Hi, the robot builder we supply has won a framework tender from several electricity utilities. Their workshops reseal meter and lamp housings with thick silicone, and they need a high-flow pneumatic suck-back dispensing valve, 1,500 a year. It hangs tip down on the robot's slide. Glue arrives at up to 1 MPa through a 10 mm bore hose, and air at 0.4 to 0.7 MPa through 4 mm tubes. The tender wants standard Luer lock tips (ISO 80369-7), ours being 57.5 mm long with a 0.8 mm opening. With that tip on, the valve must not be what limits the flow. It should do 60 shots a minute, open or shut within 0.1 s, and pull the glue at least 10 mm back up the tip after each shot.

The robot's bracket has two M5 screws 16 mm apart across the slide and two 4 mm dowels 16 mm apart along it, both pairs round the same centre. Stay within 230 mm long with the tip, 40 mm wide, 60 mm out from the bracket and 350 g. People will lean on it, so allow 100 N sideways anywhere on the housing except the tip. The robot has a five-port air valve that goes to "shut" when power fails, and its stop button vents the glue feed. No electrics on our side, please. A leaking moving seal has to show early and must not spoil the air side. Tips change by hand. Glue seals and wear parts must be replaceable with hand tools while the housing stays on the robot, and everything gets wiped with white spirit.

The tender price is fixed for years, so parts and assembly have to stay under 95 euros. We're a turning and milling shop with no money for moulds or dies, and one fitter puts these together.

# The design

## What the valve has to overcome

The hard case is shutting at 0.4 MPa air against 1 MPa glue. For a clean cut-off the closing member should move back from the tip, so it sits on the outlet side of its seat and the feed pushes it open.

With a 7.8 mm head on a 4.96 mm stem, that push is 1 MPa × π/4 × (7.8² − 4.96²) = 28 N. Suction adds up to 0.1 MPa × 47.8 mm² = 5 N. I estimate 20 N of friction in the air seals and 17 N in the glue packing, both to be tested. The total is 70 N before the seat feels anything.

The other main load is 100 N from a hand at either end of the housing.

## Layout: which way to shut, and with what

| Choice | Taken | Alternative | Why it loses |
|---|---|---|---|
| Closing direction | Head pulls back into the seat | Needle pushes forward | It pushes glue out as it shuts |
| Drive | Double-acting cylinder | Spring return | The spring must give over 70 N; small standard cylinders have far weaker ones |
| Bore | 20 mm, 8 mm rod | 16 mm, 8 mm rod | π/4 × (16² − 8²) × 0.4 = 60 N, less than 70 N |
| | | 25 mm | Barrels are about 40 mm wide, the whole slot |
| Cylinder | Bought whole | Bored into our housing | Adds a honed bore, covers and four seals to a 95 euro budget |
| Cylinder to body | 17 mm gap in a drained guard | Closed housing | A packing leak could fill it unseen, up to the rod seal |

The 20 mm cylinder shuts with π/4 × (20² − 8²) × 0.4 = 106 N, which leaves 36 N on the seat. If friction is 40% higher, 21 N remain. At 0.7 MPa it pulls 185 N. It opens with 126 to 220 N.

## Stroke, suck-back and flow

The head has a 90° cone and a cylindrical land. On the way back the land enters an 8 mm bore, 2 mm long, before the cone seats. It draws back 47.8 × 2 = 96 mm³. The last 20 mm of the tip, tapering from 3.5 to 0.8 mm, holds 82 mm³.

The stroke is 5 mm. At 3 mm the land would only just leave the seat, with a gap of about 0.4 mm and 10 mm² of flow. At 5 mm the gap gives about 40 mm², more than the seat passage. The bought cylinder has 6 mm, so the seat stops the closing stroke with 1 mm in reserve. A rubber bumper stops the opening stroke.

The seat passage is 6.2 mm. A 3.5 mm waist in the stem leaves 20.6 mm² there; the full stem would leave 10.9 mm².

## Keeping thick glue off the threads and out of the air side

Two PTFE lip rings seal the stem, each pressed on by an O-ring. The lips are 7 mm apart, more than the stroke, so stem wetted ahead of the front lip never reaches the rear one. An acetal washer behind each ring guides the stem with 0.04 mm of play. The gland tightens on a step and squeezes nothing, so nobody has to set it.

O-rings round the seat, on its flange and on the adapter's pilot keep the nose and adapter threads dry. All glue-side O-rings are fluoroelastomer, which stands white spirit.

The seat is acetal. Its cone bears between 6.2 and 7.8 mm diameter, 17.6 mm², so 185 N gives 10.5 MPa.

## Carrying a hand's push

The valve hangs by its body, so a push on the nose never passes through the cylinder joint. At the nut's front end, 78 mm from the bracket centre, 100 N makes 7.8 N m. The dowels, 16 mm apart, take up to 7,800/16 + 50 = 540 N, or 22 MPa on 4 × 6 mm of hole. A push toward the bracket tips the body over its flat's front edge, at least 8 mm from the screws: up to 7,800/8/2 = 490 N on each M5, where class 8.8 bears 8,200 N.

The cylinder stands on two steel sleeves pressed 8 mm into the body. A push at its rear end, 44 mm from the body, puts 2.2 N m on each. Bending is 105 MPa and the screw's clamping adds 68 MPa. Bare M4 screws in soft spacers that had relaxed would see over 700 MPa.

## Keeping fingertips out of the gap

The opening stroke closes the gap between rod and gland from 6.5 to 1.5 mm with up to 220 N, enough to crush a fingertip. So two equal guard halves close round the rod. Two M3 screws hold them together, and a 2.5 mm key takes them off while the cylinder is in place. The cylinder's boss, the spacers and the body's face keep them where they are, with about 0.2 mm of play.

At the body's face each half has a window 13.4 mm wide and 3.5 mm high. With the play that makes 3.7 mm, and ISO 13857 lets a slot of up to 4 mm stand 2 mm from the danger; here it is 5 mm. Leaking glue runs over the gland and out through the windows, below the rod seal.

## Pieces, materials and processes

At 1,500 a year with no moulds, bar work suits every piece that we make. A stainless body would weigh about 340 g alone, so body and nose are aluminium.

| Pieces | Material | Process | What it asks of the shape |
|---|---|---|---|
| Body | Aluminium 6061-T6, anodised | Milled from square bar, turned front | Central bores reached from two ends |
| Nose | Aluminium 6061-T6, anodised | Turned | Round outside, gripped by a strap |
| Stem, poppet head | Stainless 316 | Turned; stem ground and polished | Flats or hexagon for spanners |
| Gland | Stainless 303 | Turned, cross drilled | Tommy holes |
| Adapter, tip nut | Stainless 303 | Turned from 14 mm hexagon bar | Hexagon kept from the bar |
| Spacer sleeves | Stainless 420 | Turned | Pair faced within 0.02 mm |
| Guard halves | Aluminium 6061-T6, anodised | Milled from flat bar | Both alike, one hole clear and one tapped |
| Seat, washers, spacers | Acetal | Turned | Solid sections, no thin webs |
| Packing rings | PTFE | Turned | Rounded lead-in for the O-ring |

Bought are the cylinder, O-rings, M4 × 55 and M3 × 10 screws, hose elbow, two swivelling air elbows and the tip.

## Hoses

Both air elbows and the glue elbow sit on the side away from the bracket. The rear air port opens the valve and the front one shuts it. The glue barb points rearward and ends 18 mm short of the front air elbow. A stiff hose cannot bend clear in that length, so the fitter turns the glue elbow some 20° aside, away from the air tubes. Its taped pipe thread allows that.

## Building it and taking it apart

1. Tighten the stem into the cylinder's rod and fit the air elbows.
2. Press the sleeves into the body. Load the packing, lips toward the glue, and tighten the gland.
3. Add the spacers, pass the stem through and start the tie screws.
4. Fit the seat and tighten the head on the stem.
5. Shut the valve with air, so that the seat centres the cylinder, then tighten the tie screws. The sleeves have 0.1 mm of play in the barrel for this.
6. Fit the nose with its seal, adapter, nut, tip and glue elbow.
7. Close the guard halves round the rod, windows toward the body, and screw them together.

For service the nose comes off with a strap, giving access to head and seat. With the air vented the guard comes off too, so that a spanner can hold the stem while the head is undone. With the head off and the tie screws out, the cylinder and stem draw back, and the gland opens the packing. The body stays on the robot.

## Check against the brief

| Target | Verdict |
|---|---|
| 230 mm long | Met: 202 mm |
| 40 mm wide | Met by valve and fittings: 34 mm; the air tubes and the glue hose need room beside it, to be agreed with the robot builder |
| 60 mm from bracket | Met: 50.5 mm, fittings included |
| 350 g | Met: 323 g, guard included |
| Shuts at 0.4 MPa air, 1 MPa glue | 36 N left by estimate; friction to be tested |
| 60 shots a minute, 0.1 s | 5 mm at 100 mm/s takes 0.05 s; to be tested in thick glue |
| 10 mm pull-back | 96 mm³ displaced against 18 mm³ in the last 10 mm; to be tested, as some glue slips past the land. At most 0.1 MPa draws it back, so the time that thick glue takes of the 1 s cycle is to be worked out |
| Valve does not limit flow | Met: length/diameter⁴ is about 4.8 mm⁻³ for the tip's taper and 0.5 for the valve |
| 100 N sideways | Stresses are low: 105 + 68 = 173 MPa in the sleeves, which yield at 600 MPa. At the cylinder's rear end the sleeve feet see 2.25 N m and lift at about 2.9, so screw tightening is to be tested |
| Bracket, hose, tubes | Met, provided the bracket ends beside the body |
| Luer lock tips | Fit met; sealing at 1 MPa to be tested |
| Shut on power failure, no electrics | Met while air lasts |
| Leaks show, air side spared | Air side spared by the gap, which drains through the guard's two windows. A leak past the front ring stays hidden until the rear one leaks; to show it early, the body needs a weep hole between them |
| Tips by hand, service in place | Met, given some 70 mm free above the cylinder to draw the stem out; the robot's drawing must show that room |
| White spirit | To be tested on the complete valve |
| 1,500 a year, no moulds | No moulds: met by bar work and bought parts. Machine hours and the one fitter's hours are still to be added up |
| 95 euros | Not costed yet: that needs supplier prices and shop times before release; the bought cylinder and bar-turned parts serve it, while the guard adds two milled pieces |

Weak spots that stay open:

- Without air nothing holds the valve shut, so it relies on the robot venting the feed. The stop button does that; the buyer must be asked to have loss of air do it too.
- The barrel stands 0.25 mm proud of the mounting face, so the bracket must end beside the body, which isn't confirmed yet.
- Glue at 1 MPa pushes the front packing ring and its washer against the rear ring's lip with up to 44 N. On about 5 mm² that is 9 MPa, at which plain PTFE creeps markedly. The lip needs a wider end or a filled PTFE, and creep of the PTFE is then to be tested.
- Glue can stand round the stem between the inlet and the packing, and needs purging before a long stop.
- The 0.8 mm tip passes only about 0.05 ml/s of a 100 Pa·s glue at 1 MPa; big shots of such glue need a wider tip. We still need the glue's viscosity and the shot size from the buyer.

design.py (build123d, millimetres) builds the pieces and their assembly, and ends with product, the parts list, where each made piece names the folder of its shop programs. Its other words: bodies: what moves as one, the first standing still; joins: how the copies of a body hold; joints: a tree, each at 0 in the pose drawn; flexible: thin and springy; stops: copies that meet at the end of a range; cables: drawn only; order: each copy with the way it comes from, and how far; show: about six seconds of the product at work; stands: false if it is held, hung or bolted down; mounted: what a wall, door or bench holds; part_of: the larger machine; yearly: how many are made in a year; spec: the ratings, loads, sizes and flows of such a product; lead: screwed in along its way; drives: what moves each axis; tools: tool points with their payload. Part 1 of 2:

FILE: design.py
from math import cos, pi, radians, tan

from build123d import *


# ---------------------------------------------------------------- shop standards
EDGE = 0.3  # broken edge and small lead-in
FINE_EDGE = 0.15  # the same beside a narrow face that bears or seals
LEAD = 0.5  # lead-in of small threads and pilots
THREAD_LEAD = 0.7  # lead-in of fine and pipe threads
DRILL_POINT = 118
POINT_SLOPE = 1 / tan(radians(DRILL_POINT / 2))  # rise of a drill's cone for each mm of radius
PILOT_PLAY = 0.06  # on diameter, taken off the spigot
CONE_ANGLE = 60  # of cone seats, and of the lead-ins that seals pass
CONE_SLOPE = 1 / tan(radians(CONE_ANGLE / 2))

# Threads: major diameter, pitch, tap drill
M3 = (3, 0.5, 2.5)
M4 = (4, 0.7, 3.3)
M5 = (5, 0.8, 4.2)
M12_FINE = (12, 1, 11)
M18_FINE = (18, 1, 17)
G1_8 = (9.728, 0.907, 8.8)  # 1/8 pipe thread: G to ISO 228, Rp and R to ISO 7; the taper of R is drawn parallel

# ---------------------------------------------------------------- the one axis
STROKE = 5  # from the seat to the front cover
LIFT = 3.5
SEAT_RESERVE = 1  # room behind the piston when the head is seated; the lengths give it within 0.6, and nothing is set
AIR_LOW, AIR_HIGH = 0.4, 0.7  # MPa
FEED_BAR = 10

# ---------------------------------------------------------------- compact cylinder, bought whole: barrel
BARREL_W, BARREL_L, BARREL_BEVEL, BARREL_EDGE = 34, 27, 2.2, 0.4
RIB_W, FLUTE_W, FLUTE_DEPTH, PROFILE_R = 1.6, 6.5, 2.3, 0.4
FLUTED_SIDES = (0, 90, 270)  # degrees round the axis
PAD_W, PAD_H = 10, 1.5
PAD_X = -BARREL_W / 2 - PAD_H
BORE = 20
COVER_SEAT_D = 23
COVER_T = 3
RING_T, RING_GROOVE_D, RING_GROOVE_W, RING_LIP = 1.2, 24.1, 1.3, 0.8  # DIN 472 groove of 23; a lip shorter than its 1.7 bears the 290 N here
COVER_SEAT_DEPTH = RING_LIP + RING_GROOVE_W + COVER_T
RING_GROOVE_ZS = (RING_LIP, BARREL_L - RING_LIP - RING_GROOVE_W)
HOLE_PITCH = 24
TIE_SPOTS = [(-HOLE_PITCH / 2, -HOLE_PITCH / 2), (HOLE_PITCH / 2, HOLE_PITCH / 2)]
CORNER_BORE_D = 6.5
CORNER_BORE_DEPTH = 4.5
TIE_HOLE_D, HEAD_BORE_D = 4.5, 7.5  # clearance for M4 and its socket head
PORT_ZS = (5, 20)  # rear port opens the valve, front port shuts it
PORT_THREAD_L, PORT_DEPTH = 4.5, 6  # M5 air ports
AIRWAY_D, AIRWAY_SHIFTS = 1.5, (1.2, 0)  # the rear drilling is set forward to clear the cover

# ---------------------------------------------------------------- its piston and rod
ROD_BORE = 8
ROD_D = ROD_BORE - 0.05
ROD_OUT = 9.3
ROD_FLATS, ROD_FLAT_L, ROD_TURN = 6, 2.5, 35
ROD_STUD_L, ROD_RELIEF = 6.8, (3.8, 1.6)  # relief: diameter, width
ROD_MOUTH_D, ROD_THREAD_L, ROD_DRILL_L = 5.2, 9, 11  # M4 behind a 60 degree countersink
PISTON_D, PISTON_T, HUB_D, HUB_H = BORE - 0.1, 6, 9, 0.5
PISTON_L = PISTON_T + 2 * HUB_H
PISTON_SEAL, PISTON_GROOVE = (16, 2), (16.6, 2.7)  # O-ring: bore, cord; groove: root, width
BUMPER_D, BUMPER_T = 15.5, 1
BUMPER_NOTCHES, BUMPER_NOTCH_D = 3, 3.5  # let the air in behind a bumper that lies on its cover
PISTON_Z = COVER_SEAT_DEPTH + SEAT_RESERVE + BUMPER_T - HUB_H + LIFT
ROD_Z = PISTON_Z + PISTON_L
ROD_L = BARREL_L + ROD_OUT - ROD_Z

# ---------------------------------------------------------------- its covers
COVER_D = COVER_SEAT_D - PILOT_PLAY
REAR_COVER_D = COVER_SEAT_D - 0.15  # guides nothing and floats on its seal
COVER_SEAL, COVER_GROOVE = (21, 1), (21.4, 1.4)
BOSS_D, BOSS_OUT, BOSS_EDGE_R, BOSS_MOUTH = 14, 2, 0.5, (9.4, 1)  # mouth: diameter, depth
SKIRT_D = 17  # air from the front port passes round it
FRONT_COVER_Z = ROD_Z - HUB_H + BUMPER_T + STROKE - LIFT
SKIRT_L = BARREL_L - COVER_SEAT_DEPTH - FRONT_COVER_Z
FRONT_COVER_L = BARREL_L + BOSS_OUT - FRONT_COVER_Z
BUSH_SEAT_D, BUSH_SEAT_L, BUSH_L, BUSH_PRESS = 12, 6.2, 6, 0.04
ROD_SEAL, ROD_SEAL_ROOM = (8, 1.5), (10.4, 2.1)
ROD_HOLE_D = 8.3
RING_BACK, RING_LUG, RING_EYE_D = 2.5, 4.2, 2  # DIN 472; closed to 23, the lugs leave 14.6 for the boss
RING_GAP, RING_EYES, RING_TURN = 50, 60, -28  # degrees

# ---------------------------------------------------------------- spacers and tie screws
SPACER_D, SPACER_L = 9, 17
# A steel sleeve in each spacer is pressed deep into the body and stands in the barrel's counterbore. The valve hangs by its body, so the
# sleeves carry only the cylinder: a push of 100 N on it gives some 40 MPa in the sockets, and 0.9 N m at the feet, which lift at 2.9.
TIE_SLEEVE_D, TIE_SLEEVE_BORE = CORNER_BORE_D - 0.1, 4.2  # the play lets the cylinder centre on the stem
TIE_SOCKET_L, TIE_PRESS_D = 8, CORNER_BORE_D + 0.02  # in the body
TIE_FLOOR, TIE_SLEEVE_LEAD = (6.3, 0.5), (6.2, 0.7)  # the socket below the reamer's end, and the sleeve's lead-in: diameter, length
TIE_SLEEVE_L = CORNER_BORE_DEPTH + SPACER_L + TIE_SOCKET_L  # the two are faced as a pair, within 0.02
TIE_SCREW_L = 55  # tightened to 1 N m

# ---------------------------------------------------------------- guard
# Two equal halves, screwed together round the rod, keep fingertips out of the gap that the opening stroke closes. Boss, spacers and body
# hold them with a little play. Glue that leaks past the packing leaves through the windows at the body's face.
GUARD_PLAY = 0.2
GUARD_L, GUARD_BORE, GUARD_W = SPACER_L - GUARD_PLAY, BOSS_D + 2 * GUARD_PLAY, 24.5  # the spacers stand 24.9 apart
GUARD_FLANGE_T, GUARD_WEB_W, GUARD_WEB_OUT = 6, 13.4, 9.2  # the web passes between the screw heads
GUARD_WINDOW_H = 3.5  # with the play still under the 4 that would let a fingertip in
GUARD_SCREW_X, GUARD_HOLE_D, GUARD_SCREW_L = 9.7, 3.2, 10
GUARD_TURNS = (-135, 45)  # the halves face the two corners without spacers

# ---------------------------------------------------------------- body
BODY_Z = BARREL_L + SPACER_L
BODY_W, BODY_L, BODY_BEVEL, BODY_NECK_L = 33.5, 45, 3, 1.2
NOSE_D = 24
BODY_CONE_D = 48  # the 45 degree shoulder runs out past the bevels
BODY_CONE_Z = BODY_L - BODY_NECK_L - (BODY_CONE_D - NOSE_D) / 2
PASSAGE_D = 6.2
INLET_Z = 28.2
INLET_THREAD_L, INLET_DRILL_L = 7.5, 9.5  # Rp1/8 glue port, to the length of ISO 7
TIE_THREAD_L, TIE_DRILL_L = 17, 19.5
MOUNT_Z, MOUNT_PITCH, MOUNT_THREAD_L, MOUNT_DRILL_L = 26, 16, 10, 12.5  # two M5 for the robot's bracket, opposite the glue port
DOWEL_D, DOWEL_L, DOWEL_DRILL_L = 4, 6, 7  # two H7 holes for the bracket's ISO 2338 dowels
MOUNT_SPOTS = [(0, side * MOUNT_PITCH / 2) for side in (-1, 1)]  # along and across the body
DOWEL_SPOTS = [(across, along) for along, across in MOUNT_SPOTS]
GLAND_THREAD_L, GLAND_SEAT_Z = 8, 9.5  # M12 x 1, whose core of 11 clears the packing
BOX_D, BOX_MOUTH_D = 9, 9.7  # stuffing box and its lead-in
STEM_HOLE_D = 5.3  # clearance in body and gland
GALLERY_D, GALLERY_Z = 8, 26.5
NOSE_PILOT_D, NOSE_PILOT_L, SPIGOT_L, SPIGOT_RELIEF = 20, 2.5, 11, (16.5, 1.5)  # M18 x 1 tube thread: its 7 turns hold over 50 times the glue's push
SPIGOT_END = BODY_L + SPIGOT_L

# ---------------------------------------------------------------- packing and gland
# Two PTFE rings with a thin lip toward the glue. An O-ring round each lip keeps it on the stem and seals the box, so the gland squeezes
# nothing and is tightened on a step. Behind each ring an acetal washer guides the stem. The lips lie further apart than the stroke.
GUIDE_BORE = 5
STEM_D = GUIDE_BORE - 0.04
PACKING_COUNT, PACKING_D, PACKING_HEEL, PACKING_L = 2, BOX_D - PILOT_PLAY, 1, 3
LIP_D, LIP_BORE, LIP_L = 6.5, STEM_D - 0.1, 1.5
PACKING_SEAL = (LIP_D, 1.5)  # squeezed by a sixth
LIP_LEAD_L, LIP_LEAD_ANGLE, LIP_LEAD_R = 0.5, 20, 0.2  # the O-ring's lead-in to ISO 3601-2, twice as long as its squeeze, edges rounded
LIP_END_D = LIP_D - 2 * LIP_LEAD_L * tan(radians(LIP_LEAD_ANGLE))
WASHER_D, WASHER_T = BOX_D - 0.03, 4
PACKING_END_PLAY = 0.2
BOX_L = GLAND_SEAT_Z + PACKING_COUNT * (WASHER_T + PACKING_L) + PACKING_END_PLAY
WASHER_ZS = [BODY_Z + GLAND_SEAT_Z + k * (WASHER_T + PACKING_L) for k in range(PACKING_COUNT)]
GLAND_D, GLAND_HEAD_L, GLAND_OUT, GLAND_TURN = 12, 4, 4.7, 35
TOMMY_COUNT, TOMMY_D, TOMMY_Z = 4, 2.5, 1.9
TOMMY_DEPTH = 1.8
GLAND_RELIEF, GLAND_NOSE = (10.6, 1.5), (10.7, 2.5)  # diameter, length; the plain nose passes the tap's run-out in the body
GLAND_L = GLAND_OUT + GLAND_SEAT_Z

# ---------------------------------------------------------------- seat, head and stem
# The seat carries the seals toward body and nose, so the nose's thread stays dry. Its cone lies in the flange, which bears on the body:
# the 185 N of 0.7 MPa give 10.5 MPa there, two thirds of what acetal bears for good.
SEAT_D, SEAT_SLEEVE_L, SEAT_FLANGE_D, SEAT_FLANGE_T = 12, 4.5, 15.8, 2.5
SEAT_COLLAR_D, SEAT_COLLAR_L = 10.8, 2.5  # enters the nose's chamber and keeps the nose seal in its groove
SEAT_POCKET_L = SEAT_SLEEVE_L + 0.2  # the flange bears, not the sleeve
SEAT_SEAL, SEAT_GROOVE = (9, 1.5), (9.6, 2)  # keeps the glue from passing round the seat
SEAT_MOUTH_D = 13  # that seal's lead-in to the body's pocket
SUCK_BORE, SUCK_L, SUCK_MOUTH = 8, 2, (8.6, 0.8)  # the head's land draws 0.1 ml back in this bore; lead-in of 20 degrees
SEAT_Z = BODY_Z + SPIGOT_END - SEAT_SLEEVE_L
SEAT_FLANGE_TOP = SEAT_SLEEVE_L + SEAT_FLANGE_T
SEAT_L = SEAT_FLANGE_TOP + SEAT_COLLAR_L
SEAT_CONE_TOP = SEAT_L - SUCK_MOUTH[1] - SUCK_L
HEAD_D, HEAD_BASE_D, HEAD_LAND, HEAD_L, HEAD_HEX, HEAD_CHAMFER = SUCK_BORE - 0.2, 5.6, 2.5, 10.5, 7, 1.5
HEAD_THREAD_L, HEAD_DRILL_L = 7.3, 8.4
HEAD_CONE_L = (HEAD_D - HEAD_BASE_D) / 2
HEAD_HEX_Z = HEAD_CONE_L + HEAD_LAND
HEAD_Z = SEAT_Z + SEAT_CONE_TOP - (SUCK_BORE - HEAD_BASE_D) / 2 + LIFT
# Each end of the stem has an M4 stud and a 60 degree cone, tightened to 0.8 N m into the countersink of rod or head: the cone centres
# the joint, and 850 N of preload stand against the 185 N of closing. The front cone also opens the packing's lips.
STEM_FOOT_L, STEM_STUD_L, STEM_RELIEF = 7.5, 6.7, (3.1, 1.4)
STEM_CONE_L = (STEM_D - M4[0]) / 2 * CONE_SLOPE
STEM_RIM_L = (ROD_MOUTH_D - STEM_D) / 2 * CONE_SLOPE  # the rear cone's rim lies this far inside the rod's end
STEM_NECK_D, STEM_NECK_L = 4, 3.2
WAIST_D, WAIST_L, WAIST_RAMP, STEM_COLLAR_L = 3.5, 8, 1.8, 0.6  # lets the glue through the seat
STEM_FLATS, STEM_FLAT_Z, STEM_FLAT_L = 4, 4, 3  # for a spanner; they come out of the gland when the valve is shut
STEM_Z = ROD_Z + ROD_L
STEM_L = HEAD_Z - STEM_Z

# ---------------------------------------------------------------- nose
NOSE_Z = BODY_Z + BODY_L
NOSE_L, NOSE_TAPER_L, NOSE_END_D, NOSE_BLEND_R = 41.5, 10.5, 18.5, 8
NOSE_MOUTH_L, NOSE_THREAD_END, NOSE_CORE_END = NOSE_PILOT_L + 0.5, SPIGOT_L + 0.3, SPIGOT_L + 1.5
# The nose seal lies on the seat's flange. Squeezed by 0.45, it takes up the tolerances and holds the seat down with some 140 N.
NOSE_SEAL, NOSE_GROOVE = (12, 2), (16, 1.55)  # groove: outside, height
NOSE_SHOULDER = SPIGOT_L + SEAT_FLANGE_T + NOSE_GROOVE[1]
CHAMBER_D, CHAMBER_END = 11, 27.5
OUTLET_THREAD_L, OUTLET_CORE_L, OUTLET_D = 7.6, 9, 8  # G1/8, then the bore for the adapter's seal

# ---------------------------------------------------------------- adapter, nut and tip
ADAPTER_Z = NOSE_Z + NOSE_L
HEX_AF, HEX_FACE_D = 14, 13.8
HEX_AC = HEX_AF / cos(radians(30))
HEX_OVER_D, HEX_SLOPE = HEX_AC + 0.4, tan(radians(30))  # the corners' chamfers run out at this diameter
ADAPTER_HEX_L, ADAPTER_SEAT_D, ADAPTER_NECK, ADAPTER_TURN = 3.4, 15, (10, 1.8), 25
ADAPTER_THREAD_Z = ADAPTER_HEX_L + ADAPTER_NECK[1] + (M12_FINE[0] - ADAPTER_NECK[0]) / 2  # a 45 degree cone rises from the neck
ADAPTER_STUD_L, ADAPTER_THREAD_L, ADAPTER_RELIEF = 12, 7, (8.4, 1.6)
ADAPTER_SEAL, ADAPTER_GROOVE, ADAPTER_GROOVE_Z = (6, 1), (6.4, 1.4), -11.2  # ahead of the thread, which stays dry
ADAPTER_FACE, ADAPTER_NOSE, ADAPTER_BORE, ADAPTER_BORE_END = 13, (10.7, 1.2), 4.5, 10
# Luer lock to ISO 80369-7: the adapter has the male 6% taper, and the nut, tightened on the adapter's face, is its threaded collar.
# Half a turn of the tip seats it, and half a turn back draws it off the taper.
LUER_TAPER, NIPPLE_END_D, NIPPLE_L, NIPPLE_BORE = 0.06, 3.95, 7.5, 2.5
LUER_LOCK, LUER_STARTS = (8, 5, 7), 2  # major diameter, lead, core
LUER_GROOVE_W, LUER_FLANK = 1.5, 25  # width at the major diameter; degrees
LUG_D, LUG_SPAN, LUG_TOP, TIP_HUB_D = 7.8, 50, 1, 6.6  # the tip's two lugs; span in degrees
TIP_BORE, TIP_ENTRY = 4.3, 6.3  # the socket's mouth; this far on, the taper is 0.03 tight
NIPPLE_D = NIPPLE_END_D + LUER_TAPER * NIPPLE_L
NUT_GAP, NUT_L = 6, 11.5
NUT_THREAD_L = 6  # M12 x 1
NUT_DEPTH = ADAPTER_FACE - NUT_GAP
TIP_Z = ADAPTER_Z + ADAPTER_FACE + NIPPLE_L - TIP_ENTRY
TIP_HUB_L = ADAPTER_Z + NUT_GAP + NUT_L - TIP_Z + EDGE  # inside the nut
LUER_GROOVE_Z = TIP_Z - ADAPTER_Z - NUT_GAP + LUG_TOP - LUER_GROOVE_W / 2  # the groove's front flank lies on the lugs
TIP_L, TIP_KNEE_Z, TIP_KNEE_R, TIP_COLLAR_L, TIP_RIB_RAMP = 57.5, 37.5, 50, 15.5, 2
TIP_BASE_D, TIP_KNEE_D, TIP_END_D, TIP_ORIFICE_D, TIP_WALL = 7, 5.5, 1.2, 0.8, 1
TIP_RIB_COUNT, TIP_RIB_W, TIP_RIB_DS = 6, 1.8, (7.6, 7.2)

# ---------------------------------------------------------------- glue elbow: 1/8 pipe thread, tail for a hose of 10 mm bore
ELBOW_REACH, ELBOW_AF, ELBOW_SHANK_L, ELBOW_EDGE_R, ELBOW_KNEE_R = 11.7, 9, 9.6, 0.6, 1.8
ELBOW_COLLAR_D, ELBOW_COLLAR = 11, (0.7, 2.4)  # from and to, off the body's side
ELBOW_THREAD_L = 6.5
BARB_D, BARB_ROOT_D, BARB_PITCH, BARB_COUNT, BARB_LAND = 10.6, 8.8, 4.1, 4, 3.3
BARB_END = ELBOW_SHANK_L + BARB_LAND + BARB_COUNT * BARB_PITCH

# ---------------------------------------------------------------- air elbows: M5, push-in for 4 mm tube
FIT_HEX_AF, FIT_HEX_D, FIT_HEX, FIT_COLLAR_D, FIT_COLLAR_END = 7, 7.5, (1.3, 5.2), 6.6, 6.2
FIT_HEX_TURNS = (15, 40)
FIT_THREAD_L, FIT_GASKET_T, FIT_BORE, FIT_SWIVEL_D, FIT_SWIVEL_END = 3.5, 0.4, 2.5, 4.4, 8.2
FIT_KNEE, FIT_ARM_D, FIT_D, FIT_FLARE, FIT_MOUTH = 10.3, 6.8, 9.6, (2.5, 4.5), 11
SLEEVE_D, SLEEVE_END, SLEEVE_T, SLEEVE_BORES = 9, 13, 1, (4.6, 5.3)
TUBE_STOP, SLEEVE_SHANK_D, FIT_POCKET_D, FIT_POCKET = 2, 6.2, 7.6, (5.2, 10)
FIT_GASKET_NIP, FIT_WAY_D, TUBE_SOCKET_D, TUBE_SEAL_D, TUBE_SEAL_LIP = 0.08, 3, 4.1, 3.8, 2
SLEEVE_BEAD = (6.9, 0.5)  # keeps the sleeve in the body
GRIP_TEETH, GRIP_T, GRIP_D, GRIP_DISH, GRIP_SLOT = 10, 0.25, 3.7, 0.6, (1.5, 0.6)
GRIP_TOP = FIT_POCKET[1] - SLEEVE_BEAD[1]


# ---------------------------------------------------------------- sections of round features, as (diameter, z)
def section(points):
    """Half section for a revolve about z; a point with a third number is a corner rounded to that radius."""
    with BuildSketch(Plane.XZ) as half:
        with BuildLine():
            Polyline([(d / 2, z) for d, z, *_ in points], close=True)
        make_face()
        for d, z, radius in (point for point in points if len(point) == 3):
            fillet(half.vertices().sort_by_distance((d / 2, z, 0))[0], radius)
    return half.sketch


def to_axis(points):
    """Half section of everything between a contour and the axis."""
    first, last = points[0], points[-1]
    return section([(0, first[1])] * (first[0] > 0) + list(points) + [(0, last[1])] * (last[0] > 0))


def band(inner, outer, z, width):
    """Half section of a ring or a groove."""
    return section([(inner, z), (outer, z), (outer, z + width), (inner, z + width)])


def drill_end(d, z, way):
    """The end of a drilled hole with its cone; way is +1 or -1 along z."""
    return [(d, z), (0, z + way * d / 2 * POINT_SLOPE)]


def shaft_end(d, z, way, size=EDGE):
    """A chamfered shaft end at z, the shaft running on along way."""
    return [(d - 2 * size, z), (d, z + way * size)]


def mouth(d, z, way, size=EDGE):
    """A chamfered mouth at z, the bore running on along way."""
    return [(d + 2 * size, z), (d, z + way * size)]


def cone_mouth(outer, d, z, way):
    """A 60 degree mouth of the diameter outer at z, the bore running on along way."""
    return [(outer, z), (d, z + way * (outer - d) / 2 * CONE_SLOPE)]


def turned(points):
    """The round solid inside a contour, to be placed off the axis as a hole or a boss."""
    with BuildPart() as solid:
        revolve(to_axis(points), Axis.Z)
    return solid.part


def through_hole(d, low, high):
    """Half section of a hole that is chamfered at both ends."""
    return to_axis(mouth(d, low, 1) + mouth(d, high, -1)[::-1])


def bevelled_square(width, bevel):
    with BuildSketch() as square:
        Rectangle(width, width)
        chamfer(square.vertices(), bevel)
    return square.sketch


def hexagon(across_flats, plane):
    with BuildSketch(plane) as flats:
        RegularPolygon(across_flats / 2, 6, major_radius=False)
    return flats.sketch


# ---------------------------------------------------------------- the parts of the bought cylinder
def barrel_profile(fluted=True):
    """The extruded section without its bore."""
    with BuildSketch() as profile:
        add(bevelled_square(BARREL_W, BARREL_BEVEL))
        with Locations((PAD_X, 0)):
            Rectangle(2 * PAD_H, PAD_W, align=(Align.MIN, Align.CENTER))
        if fluted:
            for side in FLUTED_SIDES:
                with PolarLocations(BARREL_W / 2, 1, side), GridLocations(0, FLUTE_W + RIB_W, 1, 2):
                    Rectangle(2 * FLUTE_DEPTH, FLUTE_W, mode=Mode.SUBTRACT)
            fillet(profile.vertices(), PROFILE_R)
    return profile.sketch


def make_barrel():
    with BuildPart() as barrel:
        extrude(barrel_profile(fluted=False), BARREL_L)
        chamfer(barrel.edges().filter_by(Plane.XY), BARREL_EDGE)
        extrude(barrel_profile(), BARREL_L, mode=Mode.INTERSECT)
        front_seat = BARREL_L - COVER_SEAT_DEPTH
        revolve(to_axis([*mouth(COVER_SEAT_D, 0, 1), (COVER_SEAT_D, COVER_SEAT_DEPTH), (BORE, COVER_SEAT_DEPTH),
                         *mouth(BORE, front_seat, -1)[::-1], (COVER_SEAT_D, front_seat),
                         *mouth(COVER_SEAT_D, BARREL_L, -1)[::-1]]), Axis.Z, mode=Mode.SUBTRACT)
        for z in RING_GROOVE_ZS:
            revolve(band(BORE, RING_GROOVE_D, z, RING_GROOVE_W), Axis.Z, mode=Mode.SUBTRACT)
        with GridLocations(HOLE_PITCH, HOLE_PITCH, 2, 2):
            with Locations((0, 0, BARREL_L)):
                CounterSinkHole(CORNER_BORE_D / 2, CORNER_BORE_D / 2 + EDGE, CORNER_BORE_DEPTH, 90)
            with Locations(Rot(180, 0, 0)):
                CounterBoreHole(TIE_HOLE_D / 2, HEAD_BORE_D / 2, CORNER_BORE_DEPTH, BARREL_L)
        for z, shift in zip(PORT_ZS, AIRWAY_SHIFTS):
            with Locations(Location((PAD_X, 0, z), (0, -90, 0))):
                Hole(M5[0] / 2, PORT_THREAD_L)
                Hole(M5[2] / 2, PORT_DEPTH)
                with Locations((shift, 0)):
                    Hole(AIRWAY_D / 2, -PAD_X - BORE / 2 + 1)
    return barrel.part


COVER_GROOVE_Z = (COVER_T - COVER_GROOVE[1]) / 2
REAR_COVER_OUTSIDE = [*shaft_end(REAR_COVER_D, 0, 1), *shaft_end(REAR_COVER_D, COVER_T, -1)[::-1]]


def make_rear_cover():
    with BuildPart() as cover:
        revolve(to_axis(REAR_COVER_OUTSIDE), Axis.Z)
        revolve(band(COVER_GROOVE[0], COVER_SEAT_D, COVER_GROOVE_Z, COVER_GROOVE[1]), Axis.Z, mode=Mode.SUBTRACT)
    return cover.part


FRONT_COVER_SKIRT = [*shaft_end(SKIRT_D, 0, 1), (SKIRT_D, SKIRT_L), *shaft_end(COVER_D, SKIRT_L, 1)]
FRONT_COVER_BOSS = [(BOSS_D, FRONT_COVER_L, BOSS_EDGE_R), (BOSS_D, SKIRT_L + COVER_T), *shaft_end(COVER_D, SKIRT_L + COVER_T, -1)]
FRONT_COVER_BORE = [*mouth(BUSH_SEAT_D, 0, 1), (BUSH_SEAT_D, BUSH_SEAT_L), (ROD_SEAL_ROOM[0], BUSH_SEAT_L),
                    (ROD_SEAL_ROOM[0], BUSH_SEAT_L + ROD_SEAL_ROOM[1]), (ROD_HOLE_D, BUSH_SEAT_L + ROD_SEAL_ROOM[1])]
FRONT_COVER_EXIT = [(BOSS_MOUTH[0], FRONT_COVER_L), (BOSS_MOUTH[0], FRONT_COVER_L - BOSS_MOUTH[1]), (ROD_HOLE_D, FRONT_COVER_L - BOSS_MOUTH[1])]


def make_front_cover():
    with BuildPart() as cover:
        revolve(to_axis(FRONT_COVER_SKIRT + FRONT_COVER_BOSS[::-1]), Axis.Z)
        revolve(to_axis(FRONT_COVER_BORE + FRONT_COVER_EXIT[::-1]), Axis.Z, mode=Mode.SUBTRACT)
        revolve(band(COVER_GROOVE[0], COVER_SEAT_D, SKIRT_L + COVER_GROOVE_Z, COVER_GROOVE[1]), Axis.Z, mode=Mode.SUBTRACT)
    return cover.part


BUSH_D = BUSH_SEAT_D + BUSH_PRESS


def make_rod_bush():
    with BuildPart() as bush:
        revolve(band(ROD_BORE, BUSH_D, 0, BUSH_L), Axis.Z)
        chamfer(bush.edges().filter_by(GeomType.CIRCLE), EDGE)
    return bush.part


PISTON_REAR = [(HUB_D, 0), (HUB_D, HUB_H), *shaft_end(PISTON_D, HUB_H, 1)]
PISTON_FRONT = [(d, PISTON_L - z) for d, z in PISTON_REAR]
PISTON_GROOVE_Z = (PISTON_L - PISTON_GROOVE[1]) / 2


def make_piston():
    with BuildPart() as piston:
        revolve(to_axis(PISTON_REAR + PISTON_FRONT[::-1]), Axis.Z)
        revolve(band(PISTON_GROOVE[0], BORE, PISTON_GROOVE_Z, PISTON_GROOVE[1]), Axis.Z, mode=Mode.SUBTRACT)
        revolve(through_hole(M5[0], 0, PISTON_L), Axis.Z, mode=Mode.SUBTRACT)
    return piston.part


def make_bumper():
    with BuildPart() as bumper:
        with BuildSketch():
            Circle(BUMPER_D / 2)
            Circle(HUB_D / 2, mode=Mode.SUBTRACT)
            with PolarLocations(BUMPER_D / 2, BUMPER_NOTCHES):
                Circle(BUMPER_NOTCH_D / 2, mode=Mode.SUBTRACT)
        extrude(amount=BUMPER_T)
    return bumper.part


ROD_STUD = [*shaft_end(M5[0], -ROD_STUD_L, 1, LEAD), (M5[0], 0), *shaft_end(ROD_D, 0, 1)]
ROD_END = shaft_end(ROD_D, ROD_L, -1)
ROD_MOUTH = cone_mouth(ROD_MOUTH_D, M4[0], ROD_L, -1)


def make_piston_rod():
    with BuildPart() as rod:
        revolve(to_axis(ROD_STUD + ROD_END[::-1]), Axis.Z)
        revolve(band(ROD_RELIEF[0], ROD_D, -ROD_RELIEF[1], ROD_RELIEF[1]), Axis.Z, mode=Mode.SUBTRACT)
        revolve(to_axis([*ROD_MOUTH, (M4[0], ROD_L - ROD_THREAD_L), (M4[2], ROD_L - ROD_THREAD_L),
                         *drill_end(M4[2], ROD_L - ROD_DRILL_L, -1)]), Axis.Z, mode=Mode.SUBTRACT)
        with BuildSketch(Plane.XY.offset(ROD_L)):
            with PolarLocations(ROD_FLATS / 2, 2):
                Rectangle(ROD_D, ROD_D, align=(Align.MIN, Align.CENTER))
        extrude(amount=-ROD_FLAT_L, mode=Mode.SUBTRACT)
    return rod.part


def make_retaining_ring():
    """DIN 472 ring for a bore of 23, as it lies in its groove, the gap toward +x."""
    outer = RING_GROOVE_D / 2
    lug = RING_LUG / 2 - FINE_EDGE
    with BuildPart() as ring:
        with BuildSketch():
            Circle(outer)
            with Locations((RING_BACK / 4, 0)):
                Circle(outer - RING_BACK * 3 / 4, mode=Mode.SUBTRACT)
            Polygon((0, 0), (2 * outer, -2 * outer * tan(radians(RING_GAP / 2))), (2 * outer, 2 * outer * tan(radians(RING_GAP / 2))),
                    align=None, mode=Mode.SUBTRACT)
            with PolarLocations(outer - RING_LUG + lug, 2, -RING_EYES / 2, RING_EYES, endpoint=True):
                Circle(lug)
                Circle(RING_EYE_D / 2, mode=Mode.SUBTRACT)
        extrude(amount=RING_T)
    return ring.part


def make_o_ring(size, inside, outside):
    """An O-ring of (bore, cord), midway between the walls of its groove; its cord is drawn round, not squeezed"""
    with BuildPart() as ring:
        Torus((inside + outside) / 4, size[1] / 2)
    return ring.part


# ---------------------------------------------------------------- between cylinder and body
def make_spacer():
    with BuildPart() as spacer:
        revolve(band(0, SPACER_D, 0, SPACER_L), Axis.Z)
        revolve(through_hole(CORNER_BORE_D, 0, SPACER_L), Axis.Z, mode=Mode.SUBTRACT)
    return spacer.part


TIE_PRESS_Z = TIE_SLEEVE_L - TIE_SOCKET_L + EDGE
TIE_SLEEVE_FOOT = [*shaft_end(TIE_SLEEVE_D, 0, 1, FINE_EDGE), (TIE_SLEEVE_D, TIE_PRESS_Z), (TIE_PRESS_D, TIE_PRESS_Z + EDGE)]
TIE_SLEEVE_TOP = [(TIE_SLEEVE_LEAD[0], TIE_SLEEVE_L), (TIE_SLEEVE_LEAD[0], TIE_SLEEVE_L - TIE_SLEEVE_LEAD[1]),
                  (TIE_PRESS_D, TIE_SLEEVE_L - TIE_SLEEVE_LEAD[1] - LEAD)]


def make_spacer_sleeve():
    with BuildPart() as sleeve:
        revolve(to_axis(TIE_SLEEVE_FOOT + TIE_SLEEVE_TOP[::-1]), Axis.Z)
        Hole(TIE_SLEEVE_BORE / 2)
    return sleeve.part


def make_socket_screw(size, length):
    """ISO 4762 socket screw, M3 or M4; the head stands on the origin."""
    head_d, head_l, socket, socket_depth = {3: (5.5, 3, 2.5, 1.3), 4: (7, 4, 3, 2.2)}[size[0]]
    with BuildPart() as screw:
        revolve(to_axis([*shaft_end(size[0], -length, 1, 0.45), (size[0], 0), (head_d, 0), *shaft_end(head_d, head_l, -1, 0.35)[::-1]]), Axis.Z)
        extrude(hexagon(socket, Plane.XY.offset(head_l)), -socket_depth, mode=Mode.SUBTRACT)
    return screw.part


def make_guard_half():
    """The half toward +y of the rod's axis, its window at the front end."""
    with BuildPart() as half:
        with BuildSketch() as outline:
            Rectangle(GUARD_W, GUARD_FLANGE_T, align=(Align.CENTER, Align.MIN))
            chamfer(outline.vertices().group_by(Axis.Y)[-1], EDGE)
            Rectangle(GUARD_WEB_W, GUARD_WEB_OUT, align=(Align.CENTER, Align.MIN))
            chamfer(outline.vertices().group_by(Axis.Y)[-1], EDGE)
            Circle(GUARD_BORE / 2, mode=Mode.SUBTRACT)
        extrude(amount=GUARD_L)
        with Locations((0, 0, GUARD_L)):
            Box(GUARD_WEB_W, 3 * GUARD_WEB_OUT, 2 * GUARD_WINDOW_H, mode=Mode.SUBTRACT)
        # One hole clears its screw, the other is tapped for the screw of the other half
        for x, d in ((GUARD_SCREW_X, GUARD_HOLE_D), (-GUARD_SCREW_X, M3[0])):
            with Locations(Location((x, 0, GUARD_L / 2), (-90, 0, 0))):
                add(turned([*mouth(d, 0, 1), *mouth(d, GUARD_FLANGE_T, -1)[::-1]]), mode=Mode.SUBTRACT)
    return half.part


# ---------------------------------------------------------------- fluid body
SPIGOT_D, TIE_REAM_L = NOSE_PILOT_D - PILOT_PLAY, TIE_SOCKET_L - TIE_FLOOR[1]
BODY_FRONT = [*shaft_end(M18_FINE[0], SPIGOT_END, -1, THREAD_LEAD), (M18_FINE[0], BODY_L + NOSE_PILOT_L),
              *shaft_end(SPIGOT_D, BODY_L + NOSE_PILOT_L, -1), (SPIGOT_D, BODY_L), *shaft_end(NOSE_D, BODY_L, -1),
              (NOSE_D, BODY_L - BODY_NECK_L), (BODY_CONE_D, BODY_CONE_Z)]
BODY_SEAT_BORE = [*cone_mouth(SEAT_MOUTH_D, SEAT_D, SPIGOT_END, -1), (SEAT_D, SPIGOT_END - SEAT_POCKET_L), (GALLERY_D, SPIGOT_END - SEAT_POCKET_L)]


def make_body():
    with BuildPart() as body:
        extrude(bevelled_square(BODY_W, BODY_BEVEL), SPIGOT_END)
        chamfer(body.edges().group_by(Axis.Z)[0], EDGE)
        revolve(to_axis(BODY_FRONT + [(BODY_CONE_D, 0)]), Axis.Z, mode=Mode.INTERSECT)
        revolve(band(SPIGOT_RELIEF[0], NOSE_D, BODY_L + NOSE_PILOT_L, SPIGOT_RELIEF[1]), Axis.Z, mode=Mode.SUBTRACT)
        # Seat bore and glue gallery from the front, stuffing box from the rear
        revolve(to_axis(BODY_SEAT_BORE + drill_end(GALLERY_D, GALLERY_Z, -1)), Axis.Z, mode=Mode.SUBTRACT)
        revolve(to_axis([*mouth(M12_FINE[0], 0, 1), (M12_FINE[0], GLAND_THREAD_L), (M12_FINE[2], GLAND_THREAD_L), (M12_FINE[2], GLAND_SEAT_Z),
                         *cone_mouth(BOX_MOUTH_D, BOX_D, GLAND_SEAT_Z, 1), (BOX_D, BOX_L)]), Axis.Z, mode=Mode.SUBTRACT)
        Hole(STEM_HOLE_D / 2)
        with Locations(*TIE_SPOTS):
            add(turned([*mouth(CORNER_BORE_D, 0, 1), (CORNER_BORE_D, TIE_REAM_L), (TIE_FLOOR[0], TIE_REAM_L), (TIE_FLOOR[0], TIE_SOCKET_L),
                        (M4[0], TIE_SOCKET_L), (M4[0], TIE_THREAD_L), (M4[2], TIE_THREAD_L), *drill_end(M4[2], TIE_DRILL_L, 1)]), mode=Mode.SUBTRACT)
        with Locations(Location((-BODY_W / 2, 0, INLET_Z), (0, 90, 0))):
            add(turned([*mouth(G1_8[0], 0, 1), (G1_8[0], INLET_THREAD_L), (G1_8[2], INLET_THREAD_L),
                        *drill_end(G1_8[2], INLET_DRILL_L, 1)]), mode=Mode.SUBTRACT)
            add(turned([(PASSAGE_D, 0), *drill_end(PASSAGE_D, BODY_W / 2, 1)]), mode=Mode.SUBTRACT)
        # Mounting face
        with Locations(Location((BODY_W / 2, 0, MOUNT_Z), (0, -90, 0))):
            with Locations(*MOUNT_SPOTS):
                add(turned([*mouth(M5[0], 0, 1), (M5[0], MOUNT_THREAD_L), (M5[2], MOUNT_THREAD_L),
                            *drill_end(M5[2], MOUNT_DRILL_L, 1)]), mode=Mode.SUBTRACT)
            with Locations(*DOWEL_SPOTS):
                add(turned([*mouth(DOWEL_D, 0, 1), *drill_end(DOWEL_D, DOWEL_DRILL_L, 1)]), mode=Mode.SUBTRACT)
    return body.part


PACKING_BORE = [(GUIDE_BORE, 0), (GUIDE_BORE, PACKING_L - LIP_L), (LIP_BORE, PACKING_L)]
PACKING_LIP = [(LIP_D, PACKING_HEEL), (LIP_D, PACKING_L - LIP_LEAD_L, LIP_LEAD_R), (LIP_END_D, PACKING_L, LIP_LEAD_R), (LIP_BORE, PACKING_L)]


def make_packing_ring():  # a heel, and a lip of 0.8 toward the glue
    with BuildPart() as ring:
        revolve(to_axis([(PACKING_D, 0), (PACKING_D, PACKING_HEEL), *PACKING_LIP]), Axis.Z)
        revolve(to_axis(PACKING_BORE), Axis.Z, mode=Mode.SUBTRACT)
    return ring.part


def make_packing_washer():
    with BuildPart() as washer:
        revolve(band(GUIDE_BORE, WASHER_D, 0, WASHER_T), Axis.Z)
        chamfer(washer.edges().filter_by(GeomType.CIRCLE), FINE_EDGE)
    return washer.part


GLAND_THREAD_END = GLAND_L - GLAND_NOSE[1]
GLAND_SHANK = [*shaft_end(GLAND_NOSE[0], GLAND_L, -1, FINE_EDGE), (GLAND_NOSE[0], GLAND_THREAD_END),
               (M12_FINE[0], GLAND_THREAD_END - (M12_FINE[0] - GLAND_NOSE[0]) / 2)]
GLAND_HEAD = shaft_end(GLAND_D, 0, 1, LEAD)


def make_gland():
    with BuildPart() as gland:
        revolve(to_axis(GLAND_SHANK + GLAND_HEAD[::-1]), Axis.Z)
        revolve(band(GLAND_RELIEF[0], 2 * GLAND_D, GLAND_HEAD_L, GLAND_RELIEF[1]), Axis.Z, mode=Mode.SUBTRACT)
        revolve(through_hole(STEM_HOLE_D, 0, GLAND_L), Axis.Z, mode=Mode.SUBTRACT)
        with PolarLocations(GLAND_D / 2, TOMMY_COUNT), Locations(Location((0, 0, TOMMY_Z), (0, -90, 0))):
            add(turned([(TOMMY_D, 0), *drill_end(TOMMY_D, TOMMY_DEPTH, 1)]), mode=Mode.SUBTRACT)
    return gland.part


STEM_FOOT = [*shaft_end(M4[0], -STEM_FOOT_L, 1, LEAD), (M4[0], -STEM_RIM_L - STEM_CONE_L), (STEM_D, -STEM_RIM_L)]
STEM_STUD = [*shaft_end(M4[0], STEM_L + STEM_STUD_L, -1, LEAD), (M4[0], STEM_L + STEM_CONE_L), (STEM_D, STEM_L)]
STEM_RELIEF_ZS = (-STEM_RIM_L - STEM_CONE_L - STEM_RELIEF[1], STEM_L + STEM_CONE_L)
WAIST_TOP = STEM_L - STEM_COLLAR_L
STEM_WAIST = [(STEM_D, WAIST_TOP), (WAIST_D, WAIST_TOP - WAIST_RAMP), (WAIST_D, WAIST_TOP - WAIST_RAMP - WAIST_L),
              (STEM_D, WAIST_TOP - 2 * WAIST_RAMP - WAIST_L)]


def make_stem():
    with BuildPart() as stem:
        revolve(to_axis(STEM_STUD + STEM_WAIST + STEM_FOOT[::-1]), Axis.Z)
        for z in STEM_RELIEF_ZS:
            revolve(band(STEM_RELIEF[0], 2 * STEM_D, z, STEM_RELIEF[1]), Axis.Z, mode=Mode.SUBTRACT)
        revolve(band(STEM_NECK_D, 2 * STEM_D, 0, STEM_NECK_L), Axis.Z, mode=Mode.SUBTRACT)
        with BuildSketch(Plane.XY.offset(STEM_FLAT_Z)):
            with PolarLocations(STEM_FLATS / 2, 2):
                Rectangle(STEM_D, STEM_D, align=(Align.MIN, Align.CENTER))
        extrude(amount=STEM_FLAT_L, mode=Mode.SUBTRACT)
    return stem.part


HEAD_CONE = [(HEAD_BASE_D, 0), (HEAD_D, HEAD_CONE_L)]
HEAD_CROWN = shaft_end(HEAD_D, HEAD_L, -1, HEAD_CHAMFER)


def make_poppet_head():  # 90 degree cone, suck-back land and a hexagon for a socket spanner
    with BuildPart() as head:
        revolve(to_axis(HEAD_CONE + HEAD_CROWN[::-1]), Axis.Z)
        with BuildSketch(Plane.XY.offset(HEAD_HEX_Z)):
            Circle(HEAD_D)
            RegularPolygon(HEAD_HEX / 2, 6, major_radius=False, mode=Mode.SUBTRACT)
        extrude(amount=HEAD_L, mode=Mode.SUBTRACT)
        revolve(to_axis([*cone_mouth(STEM_D, M4[0], 0, 1), (M4[0], HEAD_THREAD_L), (M4[2], HEAD_THREAD_L),
                         *drill_end(M4[2], HEAD_DRILL_L, 1)]), Axis.Z, mode=Mode.SUBTRACT)
    return head.part


SEAT_SLEEVE_D, SEAT_GROOVE_Z = SEAT_D - PILOT_PLAY, (SEAT_SLEEVE_L - SEAT_GROOVE[1]) / 2
SEAT_SLEEVE = [*shaft_end(SEAT_SLEEVE_D, 0, 1), (SEAT_SLEEVE_D, SEAT_SLEEVE_L), (SEAT_FLANGE_D, SEAT_SLEEVE_L)]
SEAT_FLANGE = [*shaft_end(SEAT_COLLAR_D, SEAT_L, -1), (SEAT_COLLAR_D, SEAT_FLANGE_TOP), *shaft_end(SEAT_FLANGE_D, SEAT_FLANGE_TOP, -1, FINE_EDGE)]
SEAT_BORE = [(SUCK_MOUTH[0], SEAT_L), (SUCK_BORE, SEAT_L - SUCK_MOUTH[1]), (SUCK_BORE, SEAT_CONE_TOP),
             (PASSAGE_D, SEAT_CONE_TOP - (SUCK_BORE - PASSAGE_D) / 2), (PASSAGE_D, 0)]


def make_seat():
    with BuildPart() as seat:
        revolve(to_axis(SEAT_SLEEVE + SEAT_FLANGE[::-1]), Axis.Z)
        revolve(to_axis(SEAT_BORE), Axis.Z, mode=Mode.SUBTRACT)
        revolve(band(SEAT_GROOVE[0], SEAT_D, SEAT_GROOVE_Z, SEAT_GROOVE[1]), Axis.Z, mode=Mode.SUBTRACT)
    return seat.part


# ---------------------------------------------------------------- nose and outlet
NOSE_REAR = shaft_end(NOSE_D, 0, 1)
NOSE_FRONT = [(NOSE_END_D - 2 * EDGE, NOSE_L), (NOSE_END_D, NOSE_L - EDGE), (NOSE_D, NOSE_L - NOSE_TAPER_L, NOSE_BLEND_R)]
NOSE_MOUTH = [(NOSE_PILOT_D + LEAD, 0), (NOSE_PILOT_D, THREAD_LEAD), (NOSE_PILOT_D, NOSE_MOUTH_L), *mouth(M18_FINE[0], NOSE_MOUTH_L, 1)]
NOSE_SEAL_BORE = [(M18_FINE[2], NOSE_CORE_END), *mouth(NOSE_GROOVE[0], NOSE_CORE_END, 1), (NOSE_GROOVE[0], NOSE_SHOULDER), (CHAMBER_D, NOSE_SHOULDER)]
OUTLET_BORE = [*cone_mouth(G1_8[2], OUTLET_D, NOSE_L - OUTLET_CORE_L, -1), (OUTLET_D, CHAMBER_END)]


def make_nose():
    with BuildPart() as nose:
        revolve(to_axis(NOSE_REAR + NOSE_FRONT[::-1]), Axis.Z)
        # Pilot, thread, seal groove and chamber from the rear, outlet from the front
        revolve(to_axis([*NOSE_MOUTH, (M18_FINE[0], NOSE_THREAD_END), (M18_FINE[2], NOSE_THREAD_END), *NOSE_SEAL_BORE,
                         *drill_end(CHAMBER_D, CHAMBER_END, 1)]), Axis.Z, mode=Mode.SUBTRACT)
        revolve(to_axis([*mouth(G1_8[0], NOSE_L, -1), (G1_8[0], NOSE_L - OUTLET_THREAD_L), (G1_8[2], NOSE_L - OUTLET_THREAD_L),
                         *OUTLET_BORE]), Axis.Z, mode=Mode.SUBTRACT)
    return nose.part


ADAPTER_PILOT_D, ADAPTER_THREAD_END = OUTLET_D - PILOT_PLAY, ADAPTER_FACE - ADAPTER_NOSE[1]
ADAPTER_STUD = [*shaft_end(ADAPTER_PILOT_D, -ADAPTER_STUD_L, 1), (ADAPTER_PILOT_D, -ADAPTER_THREAD_L),
                (G1_8[0], (G1_8[0] - ADAPTER_PILOT_D) / 2 - ADAPTER_THREAD_L), (G1_8[0], 0), (ADAPTER_SEAT_D, 0),
                (HEX_OVER_D, (HEX_OVER_D - ADAPTER_SEAT_D) / 2 * HEX_SLOPE)]
ADAPTER_FRONT = [(NIPPLE_END_D - 2 * FINE_EDGE, ADAPTER_FACE + NIPPLE_L), (NIPPLE_END_D + LUER_TAPER * FINE_EDGE, ADAPTER_FACE + NIPPLE_L - FINE_EDGE),
                 (NIPPLE_D, ADAPTER_FACE), *shaft_end(ADAPTER_NOSE[0], ADAPTER_FACE, -1), (ADAPTER_NOSE[0], ADAPTER_THREAD_END),
                 (M12_FINE[0], ADAPTER_THREAD_END - (M12_FINE[0] - ADAPTER_NOSE[0]) / 2), (M12_FINE[0], ADAPTER_HEX_L), (HEX_FACE_D, ADAPTER_HEX_L),
                 (HEX_OVER_D, ADAPTER_HEX_L - (HEX_OVER_D - HEX_FACE_D) / 2 * HEX_SLOPE)]
ADAPTER_NECK_CONE = [(M12_FINE[0], ADAPTER_THREAD_Z), (ADAPTER_NECK[0], ADAPTER_HEX_L + ADAPTER_NECK[1])]


def make_adapter():
    with BuildPart() as adapter:
        extrude(hexagon(HEX_AF, Plane.XY), ADAPTER_FACE + NIPPLE_L, both=True)
        revolve(to_axis(ADAPTER_STUD + ADAPTER_FRONT[::-1]), Axis.Z, mode=Mode.INTERSECT)
        revolve(band(ADAPTER_RELIEF[0], HEX_AF, -ADAPTER_RELIEF[1], ADAPTER_RELIEF[1]), Axis.Z, mode=Mode.SUBTRACT)
        revolve(band(ADAPTER_GROOVE[0], HEX_AF, ADAPTER_GROOVE_Z, ADAPTER_GROOVE[1]), Axis.Z, mode=Mode.SUBTRACT)
        revolve(section([*ADAPTER_NECK_CONE, (ADAPTER_NECK[0], ADAPTER_HEX_L), (HEX_AF, ADAPTER_HEX_L), (HEX_AF, ADAPTER_THREAD_Z)]),
                Axis.Z, mode=Mode.SUBTRACT)
        revolve(to_axis([(ADAPTER_BORE, -ADAPTER_STUD_L), *drill_end(ADAPTER_BORE, ADAPTER_BORE_END, 1)]), Axis.Z, mode=Mode.SUBTRACT)
        Hole(NIPPLE_BORE / 2)
    return adapter.part


NUT_REAR = shaft_end(HEX_OVER_D, 0, 1, (HEX_OVER_D - HEX_FACE_D) / 2)
NUT_FRONT = [(d, NUT_L - z) for d, z in NUT_REAR]
NUT_MOUTH = mouth(LUER_LOCK[2], NUT_L, -1, THREAD_LEAD)


def luer_flank(d):
    """How far a flank of the Luer lock thread has opened at the diameter d."""
    return (LUER_LOCK[0] - d) / 2 * tan(radians(LUER_FLANK))


def luer_helix(points, degrees):
    """A section swept along the Luer lock's right-hand helix."""
    lead = LUER_LOCK[1]
    with BuildPart() as coil:
        with BuildLine() as path:
            Helix(lead, lead * degrees / 360, LUER_LOCK[0] / 2)
        sweep(section(points), path.line, is_frenet=True)
    return coil.part


def make_tip_nut():
    major, lead, core = LUER_LOCK
    inside, half = core - 2 * EDGE, LUER_GROOVE_W / 2
    groove = luer_helix([(inside, -half - luer_flank(inside)), (major, -half), (major, half), (inside, half + luer_flank(inside))], 360)
    with BuildPart() as nut:
        extrude(hexagon(HEX_AF, Plane.XY), NUT_L)
        revolve(to_axis(NUT_REAR + NUT_FRONT[::-1]), Axis.Z, mode=Mode.INTERSECT)
        revolve(to_axis([*mouth(M12_FINE[0], 0, 1), (M12_FINE[0], NUT_THREAD_L), (M12_FINE[2], NUT_THREAD_L), (M12_FINE[2], NUT_DEPTH),
                         (core, NUT_DEPTH), *NUT_MOUTH[::-1]]), Axis.Z, mode=Mode.SUBTRACT)
        for z in (LUER_GROOVE_Z - lead, LUER_GROOVE_Z):
            for start in PolarLocations(0, LUER_STARTS).locations:
                add(Pos(0, 0, z) * start * groove, mode=Mode.SUBTRACT)
    return nut.part

def make_tip():
    """Disposable tapered tip with a ribbed collar and a Luer lock hub."""
    inside, rise = TIP_HUB_D - 2 * EDGE, LUER_LOCK[1] * LUG_SPAN / 360
    top = LUG_TOP - rise / 2
    lug = luer_helix([(inside, FINE_EDGE), (LUG_D, FINE_EDGE), (LUG_D, top + luer_flank(LUG_D)), (inside, top + luer_flank(inside))], LUG_SPAN)
    with BuildPart() as tip:
        revolve(to_axis([(TIP_RIB_DS[0], TIP_HUB_L), (TIP_RIB_DS[1], TIP_COLLAR_L), (TIP_KNEE_D, TIP_COLLAR_L + TIP_RIB_RAMP)]), Axis.Z)
        with BuildSketch() as ribs:
            with PolarLocations(0, TIP_RIB_COUNT):
                Rectangle(TIP_BASE_D, TIP_RIB_W, align=(Align.MIN, Align.CENTER))
        extrude(ribs.sketch, TIP_KNEE_Z, mode=Mode.INTERSECT)
        revolve(to_axis([(TIP_HUB_D, 0), (TIP_HUB_D, TIP_HUB_L), (TIP_BASE_D, TIP_HUB_L), (TIP_KNEE_D, TIP_KNEE_Z, TIP_KNEE_R),
                         (TIP_END_D, TIP_L)]), Axis.Z)
        with PolarLocations(0, LUER_STARTS, -LUG_SPAN / 2):
            add(lug)
        revolve(to_axis([(TIP_BORE, 0), (TIP_BORE - LUER_TAPER * NIPPLE_L, NIPPLE_L), (TIP_KNEE_D - 2 * TIP_WALL, TIP_KNEE_Z),
                         (TIP_ORIFICE_D, TIP_L)]), Axis.Z, mode=Mode.SUBTRACT)
    return tip.part


# ---------------------------------------------------------------- fittings
def make_inlet_elbow():
    """Forged hose-tail elbow; the origin lies where its thread enters the body, along +x."""
    knee = Vector(-ELBOW_REACH, 0, 0)
    barbs = [(BARB_D, -ELBOW_SHANK_L)]
    for k in range(BARB_COUNT):
        crest = -ELBOW_SHANK_L - BARB_LAND - k * BARB_PITCH
        barbs += [(BARB_D, crest), (BARB_ROOT_D, crest - BARB_PITCH)]
    near, far = ELBOW_COLLAR
    with BuildPart() as elbow:
        with BuildLine() as path:
            Polyline((-far, 0, 0), knee, knee - (0, 0, ELBOW_SHANK_L))
        with BuildSketch(Plane((-far, 0, 0), x_dir=(0, 0, 1), z_dir=(1, 0, 0))) as shank:
            RegularPolygon(ELBOW_AF / 2, 6, major_radius=False)
            fillet(shank.vertices(), ELBOW_EDGE_R)
        sweep(shank.sketch, path.line, transition=Transition.RIGHT)
        corner = elbow.part.bounding_box().max.Z
        with BuildSketch(Plane.XZ) as side:
            with Locations((knee.X - corner - 0.01, corner + 0.01)):
                RectangleRounded(2 * BARB_END, 2 * BARB_END, ELBOW_KNEE_R, align=(Align.MIN, Align.MAX))
        extrude(side.sketch, ELBOW_AF, both=True, mode=Mode.INTERSECT)
        with Locations(knee):
            add(turned(barbs))
            add(turned([(PASSAGE_D, -BARB_END), (PASSAGE_D, 0)]), mode=Mode.SUBTRACT)
        with Locations(Rot(0, 90, 0)):
            add(turned([(ELBOW_AF, -far - LEAD), (ELBOW_COLLAR_D, -far + LEAD), (ELBOW_COLLAR_D, -near - LEAD), (G1_8[0], -near),
                        *shaft_end(G1_8[0], ELBOW_THREAD_L, -1, THREAD_LEAD)[::-1]]))
            add(turned([(PASSAGE_D, ELBOW_THREAD_L), (PASSAGE_D, -ELBOW_REACH)]), mode=Mode.SUBTRACT)
        with Locations(knee):
            Sphere(PASSAGE_D / 2 + 0.1, mode=Mode.SUBTRACT)
    return elbow.part


def make_air_elbow_stud():
    """The origin lies on the port's face, the thread toward -z."""
    low, high = FIT_HEX
    with BuildPart() as stud:
        extrude(hexagon(FIT_HEX_AF, Plane.XY.offset(low)), high - low)
        revolve(to_axis([*shaft_end(FIT_HEX_D, low, 1), *shaft_end(FIT_HEX_D, high, -1)[::-1]]), Axis.Z, mode=Mode.INTERSECT)
        revolve(to_axis([*shaft_end(M5[0], -FIT_THREAD_L, 1, LEAD), (M5[0], FIT_GASKET_T), (FIT_COLLAR_D, FIT_GASKET_T),
                         (FIT_COLLAR_D, FIT_COLLAR_END), (FIT_SWIVEL_D, FIT_COLLAR_END), (FIT_SWIVEL_D, FIT_SWIVEL_END)]), Axis.Z)
        Hole(FIT_BORE / 2)
    return stud.part


def make_air_elbow_gasket():  # squeezed on the port's face
    with BuildPart() as gasket:
        revolve(band(M5[0], FIT_COLLAR_D, -FIT_GASKET_NIP, FIT_GASKET_T + FIT_GASKET_NIP), Axis.Z)
    return gasket.part


def make_air_elbow_body():
    """The origin lies at the knee; the stud comes from -z and the tube from -y."""
    stud_end = FIT_SWIVEL_END - FIT_KNEE
    with BuildPart() as body:
        Sphere(FIT_ARM_D / 2 + 0.1)
        revolve(band(0, FIT_ARM_D, FIT_COLLAR_END - FIT_KNEE, FIT_KNEE - FIT_COLLAR_END), Axis.Z)
        with Locations(Rot(90, 0, 0)):
            add(turned([(FIT_ARM_D - 0.2, 0), (FIT_ARM_D, FIT_FLARE[0]), (FIT_D, FIT_FLARE[1]), *shaft_end(FIT_D, FIT_MOUTH, -1)[::-1]]))
            add(turned([(FIT_WAY_D, -FIT_WAY_D / 2), (FIT_WAY_D, TUBE_STOP), (TUBE_SOCKET_D, TUBE_STOP), (TUBE_SOCKET_D, FIT_POCKET[0]),
                        (FIT_POCKET_D, FIT_POCKET[0]), (FIT_POCKET_D, FIT_POCKET[1]), (SLEEVE_SHANK_D, FIT_POCKET[1]),
                        (SLEEVE_SHANK_D, FIT_MOUTH)]), mode=Mode.SUBTRACT)
        revolve(to_axis([(FIT_SWIVEL_D, -FIT_KNEE), (FIT_SWIVEL_D, stud_end), (FIT_BORE, stud_end), (FIT_BORE, 0)]), Axis.Z, mode=Mode.SUBTRACT)
    return body.part


def make_air_elbow_seal():
    with BuildPart() as seal:
        revolve(section([(TUBE_SEAL_D, FIT_POCKET[0]), (FIT_POCKET_D, FIT_POCKET[0]), (FIT_POCKET_D, GRIP_TOP - GRIP_T),
                         (SLEEVE_SHANK_D, GRIP_TOP - GRIP_T), (TUBE_SEAL_D, GRIP_TOP - TUBE_SEAL_LIP)]), Axis.Z)
    return seal.part


def make_air_elbow_grip():
    face = [(FIT_POCKET_D, GRIP_TOP), (SLEEVE_BORES[1], GRIP_TOP), (GRIP_D, GRIP_TOP - GRIP_DISH)]
    with BuildPart() as grip:
        revolve(section(face + [(d, z - GRIP_T) for d, z in face[::-1]]), Axis.Z)
        with BuildSketch():
            with PolarLocations(GRIP_D / 2, GRIP_TEETH):
                Rectangle(*GRIP_SLOT)
        extrude(amount=FIT_MOUTH, mode=Mode.SUBTRACT)
    return grip.part
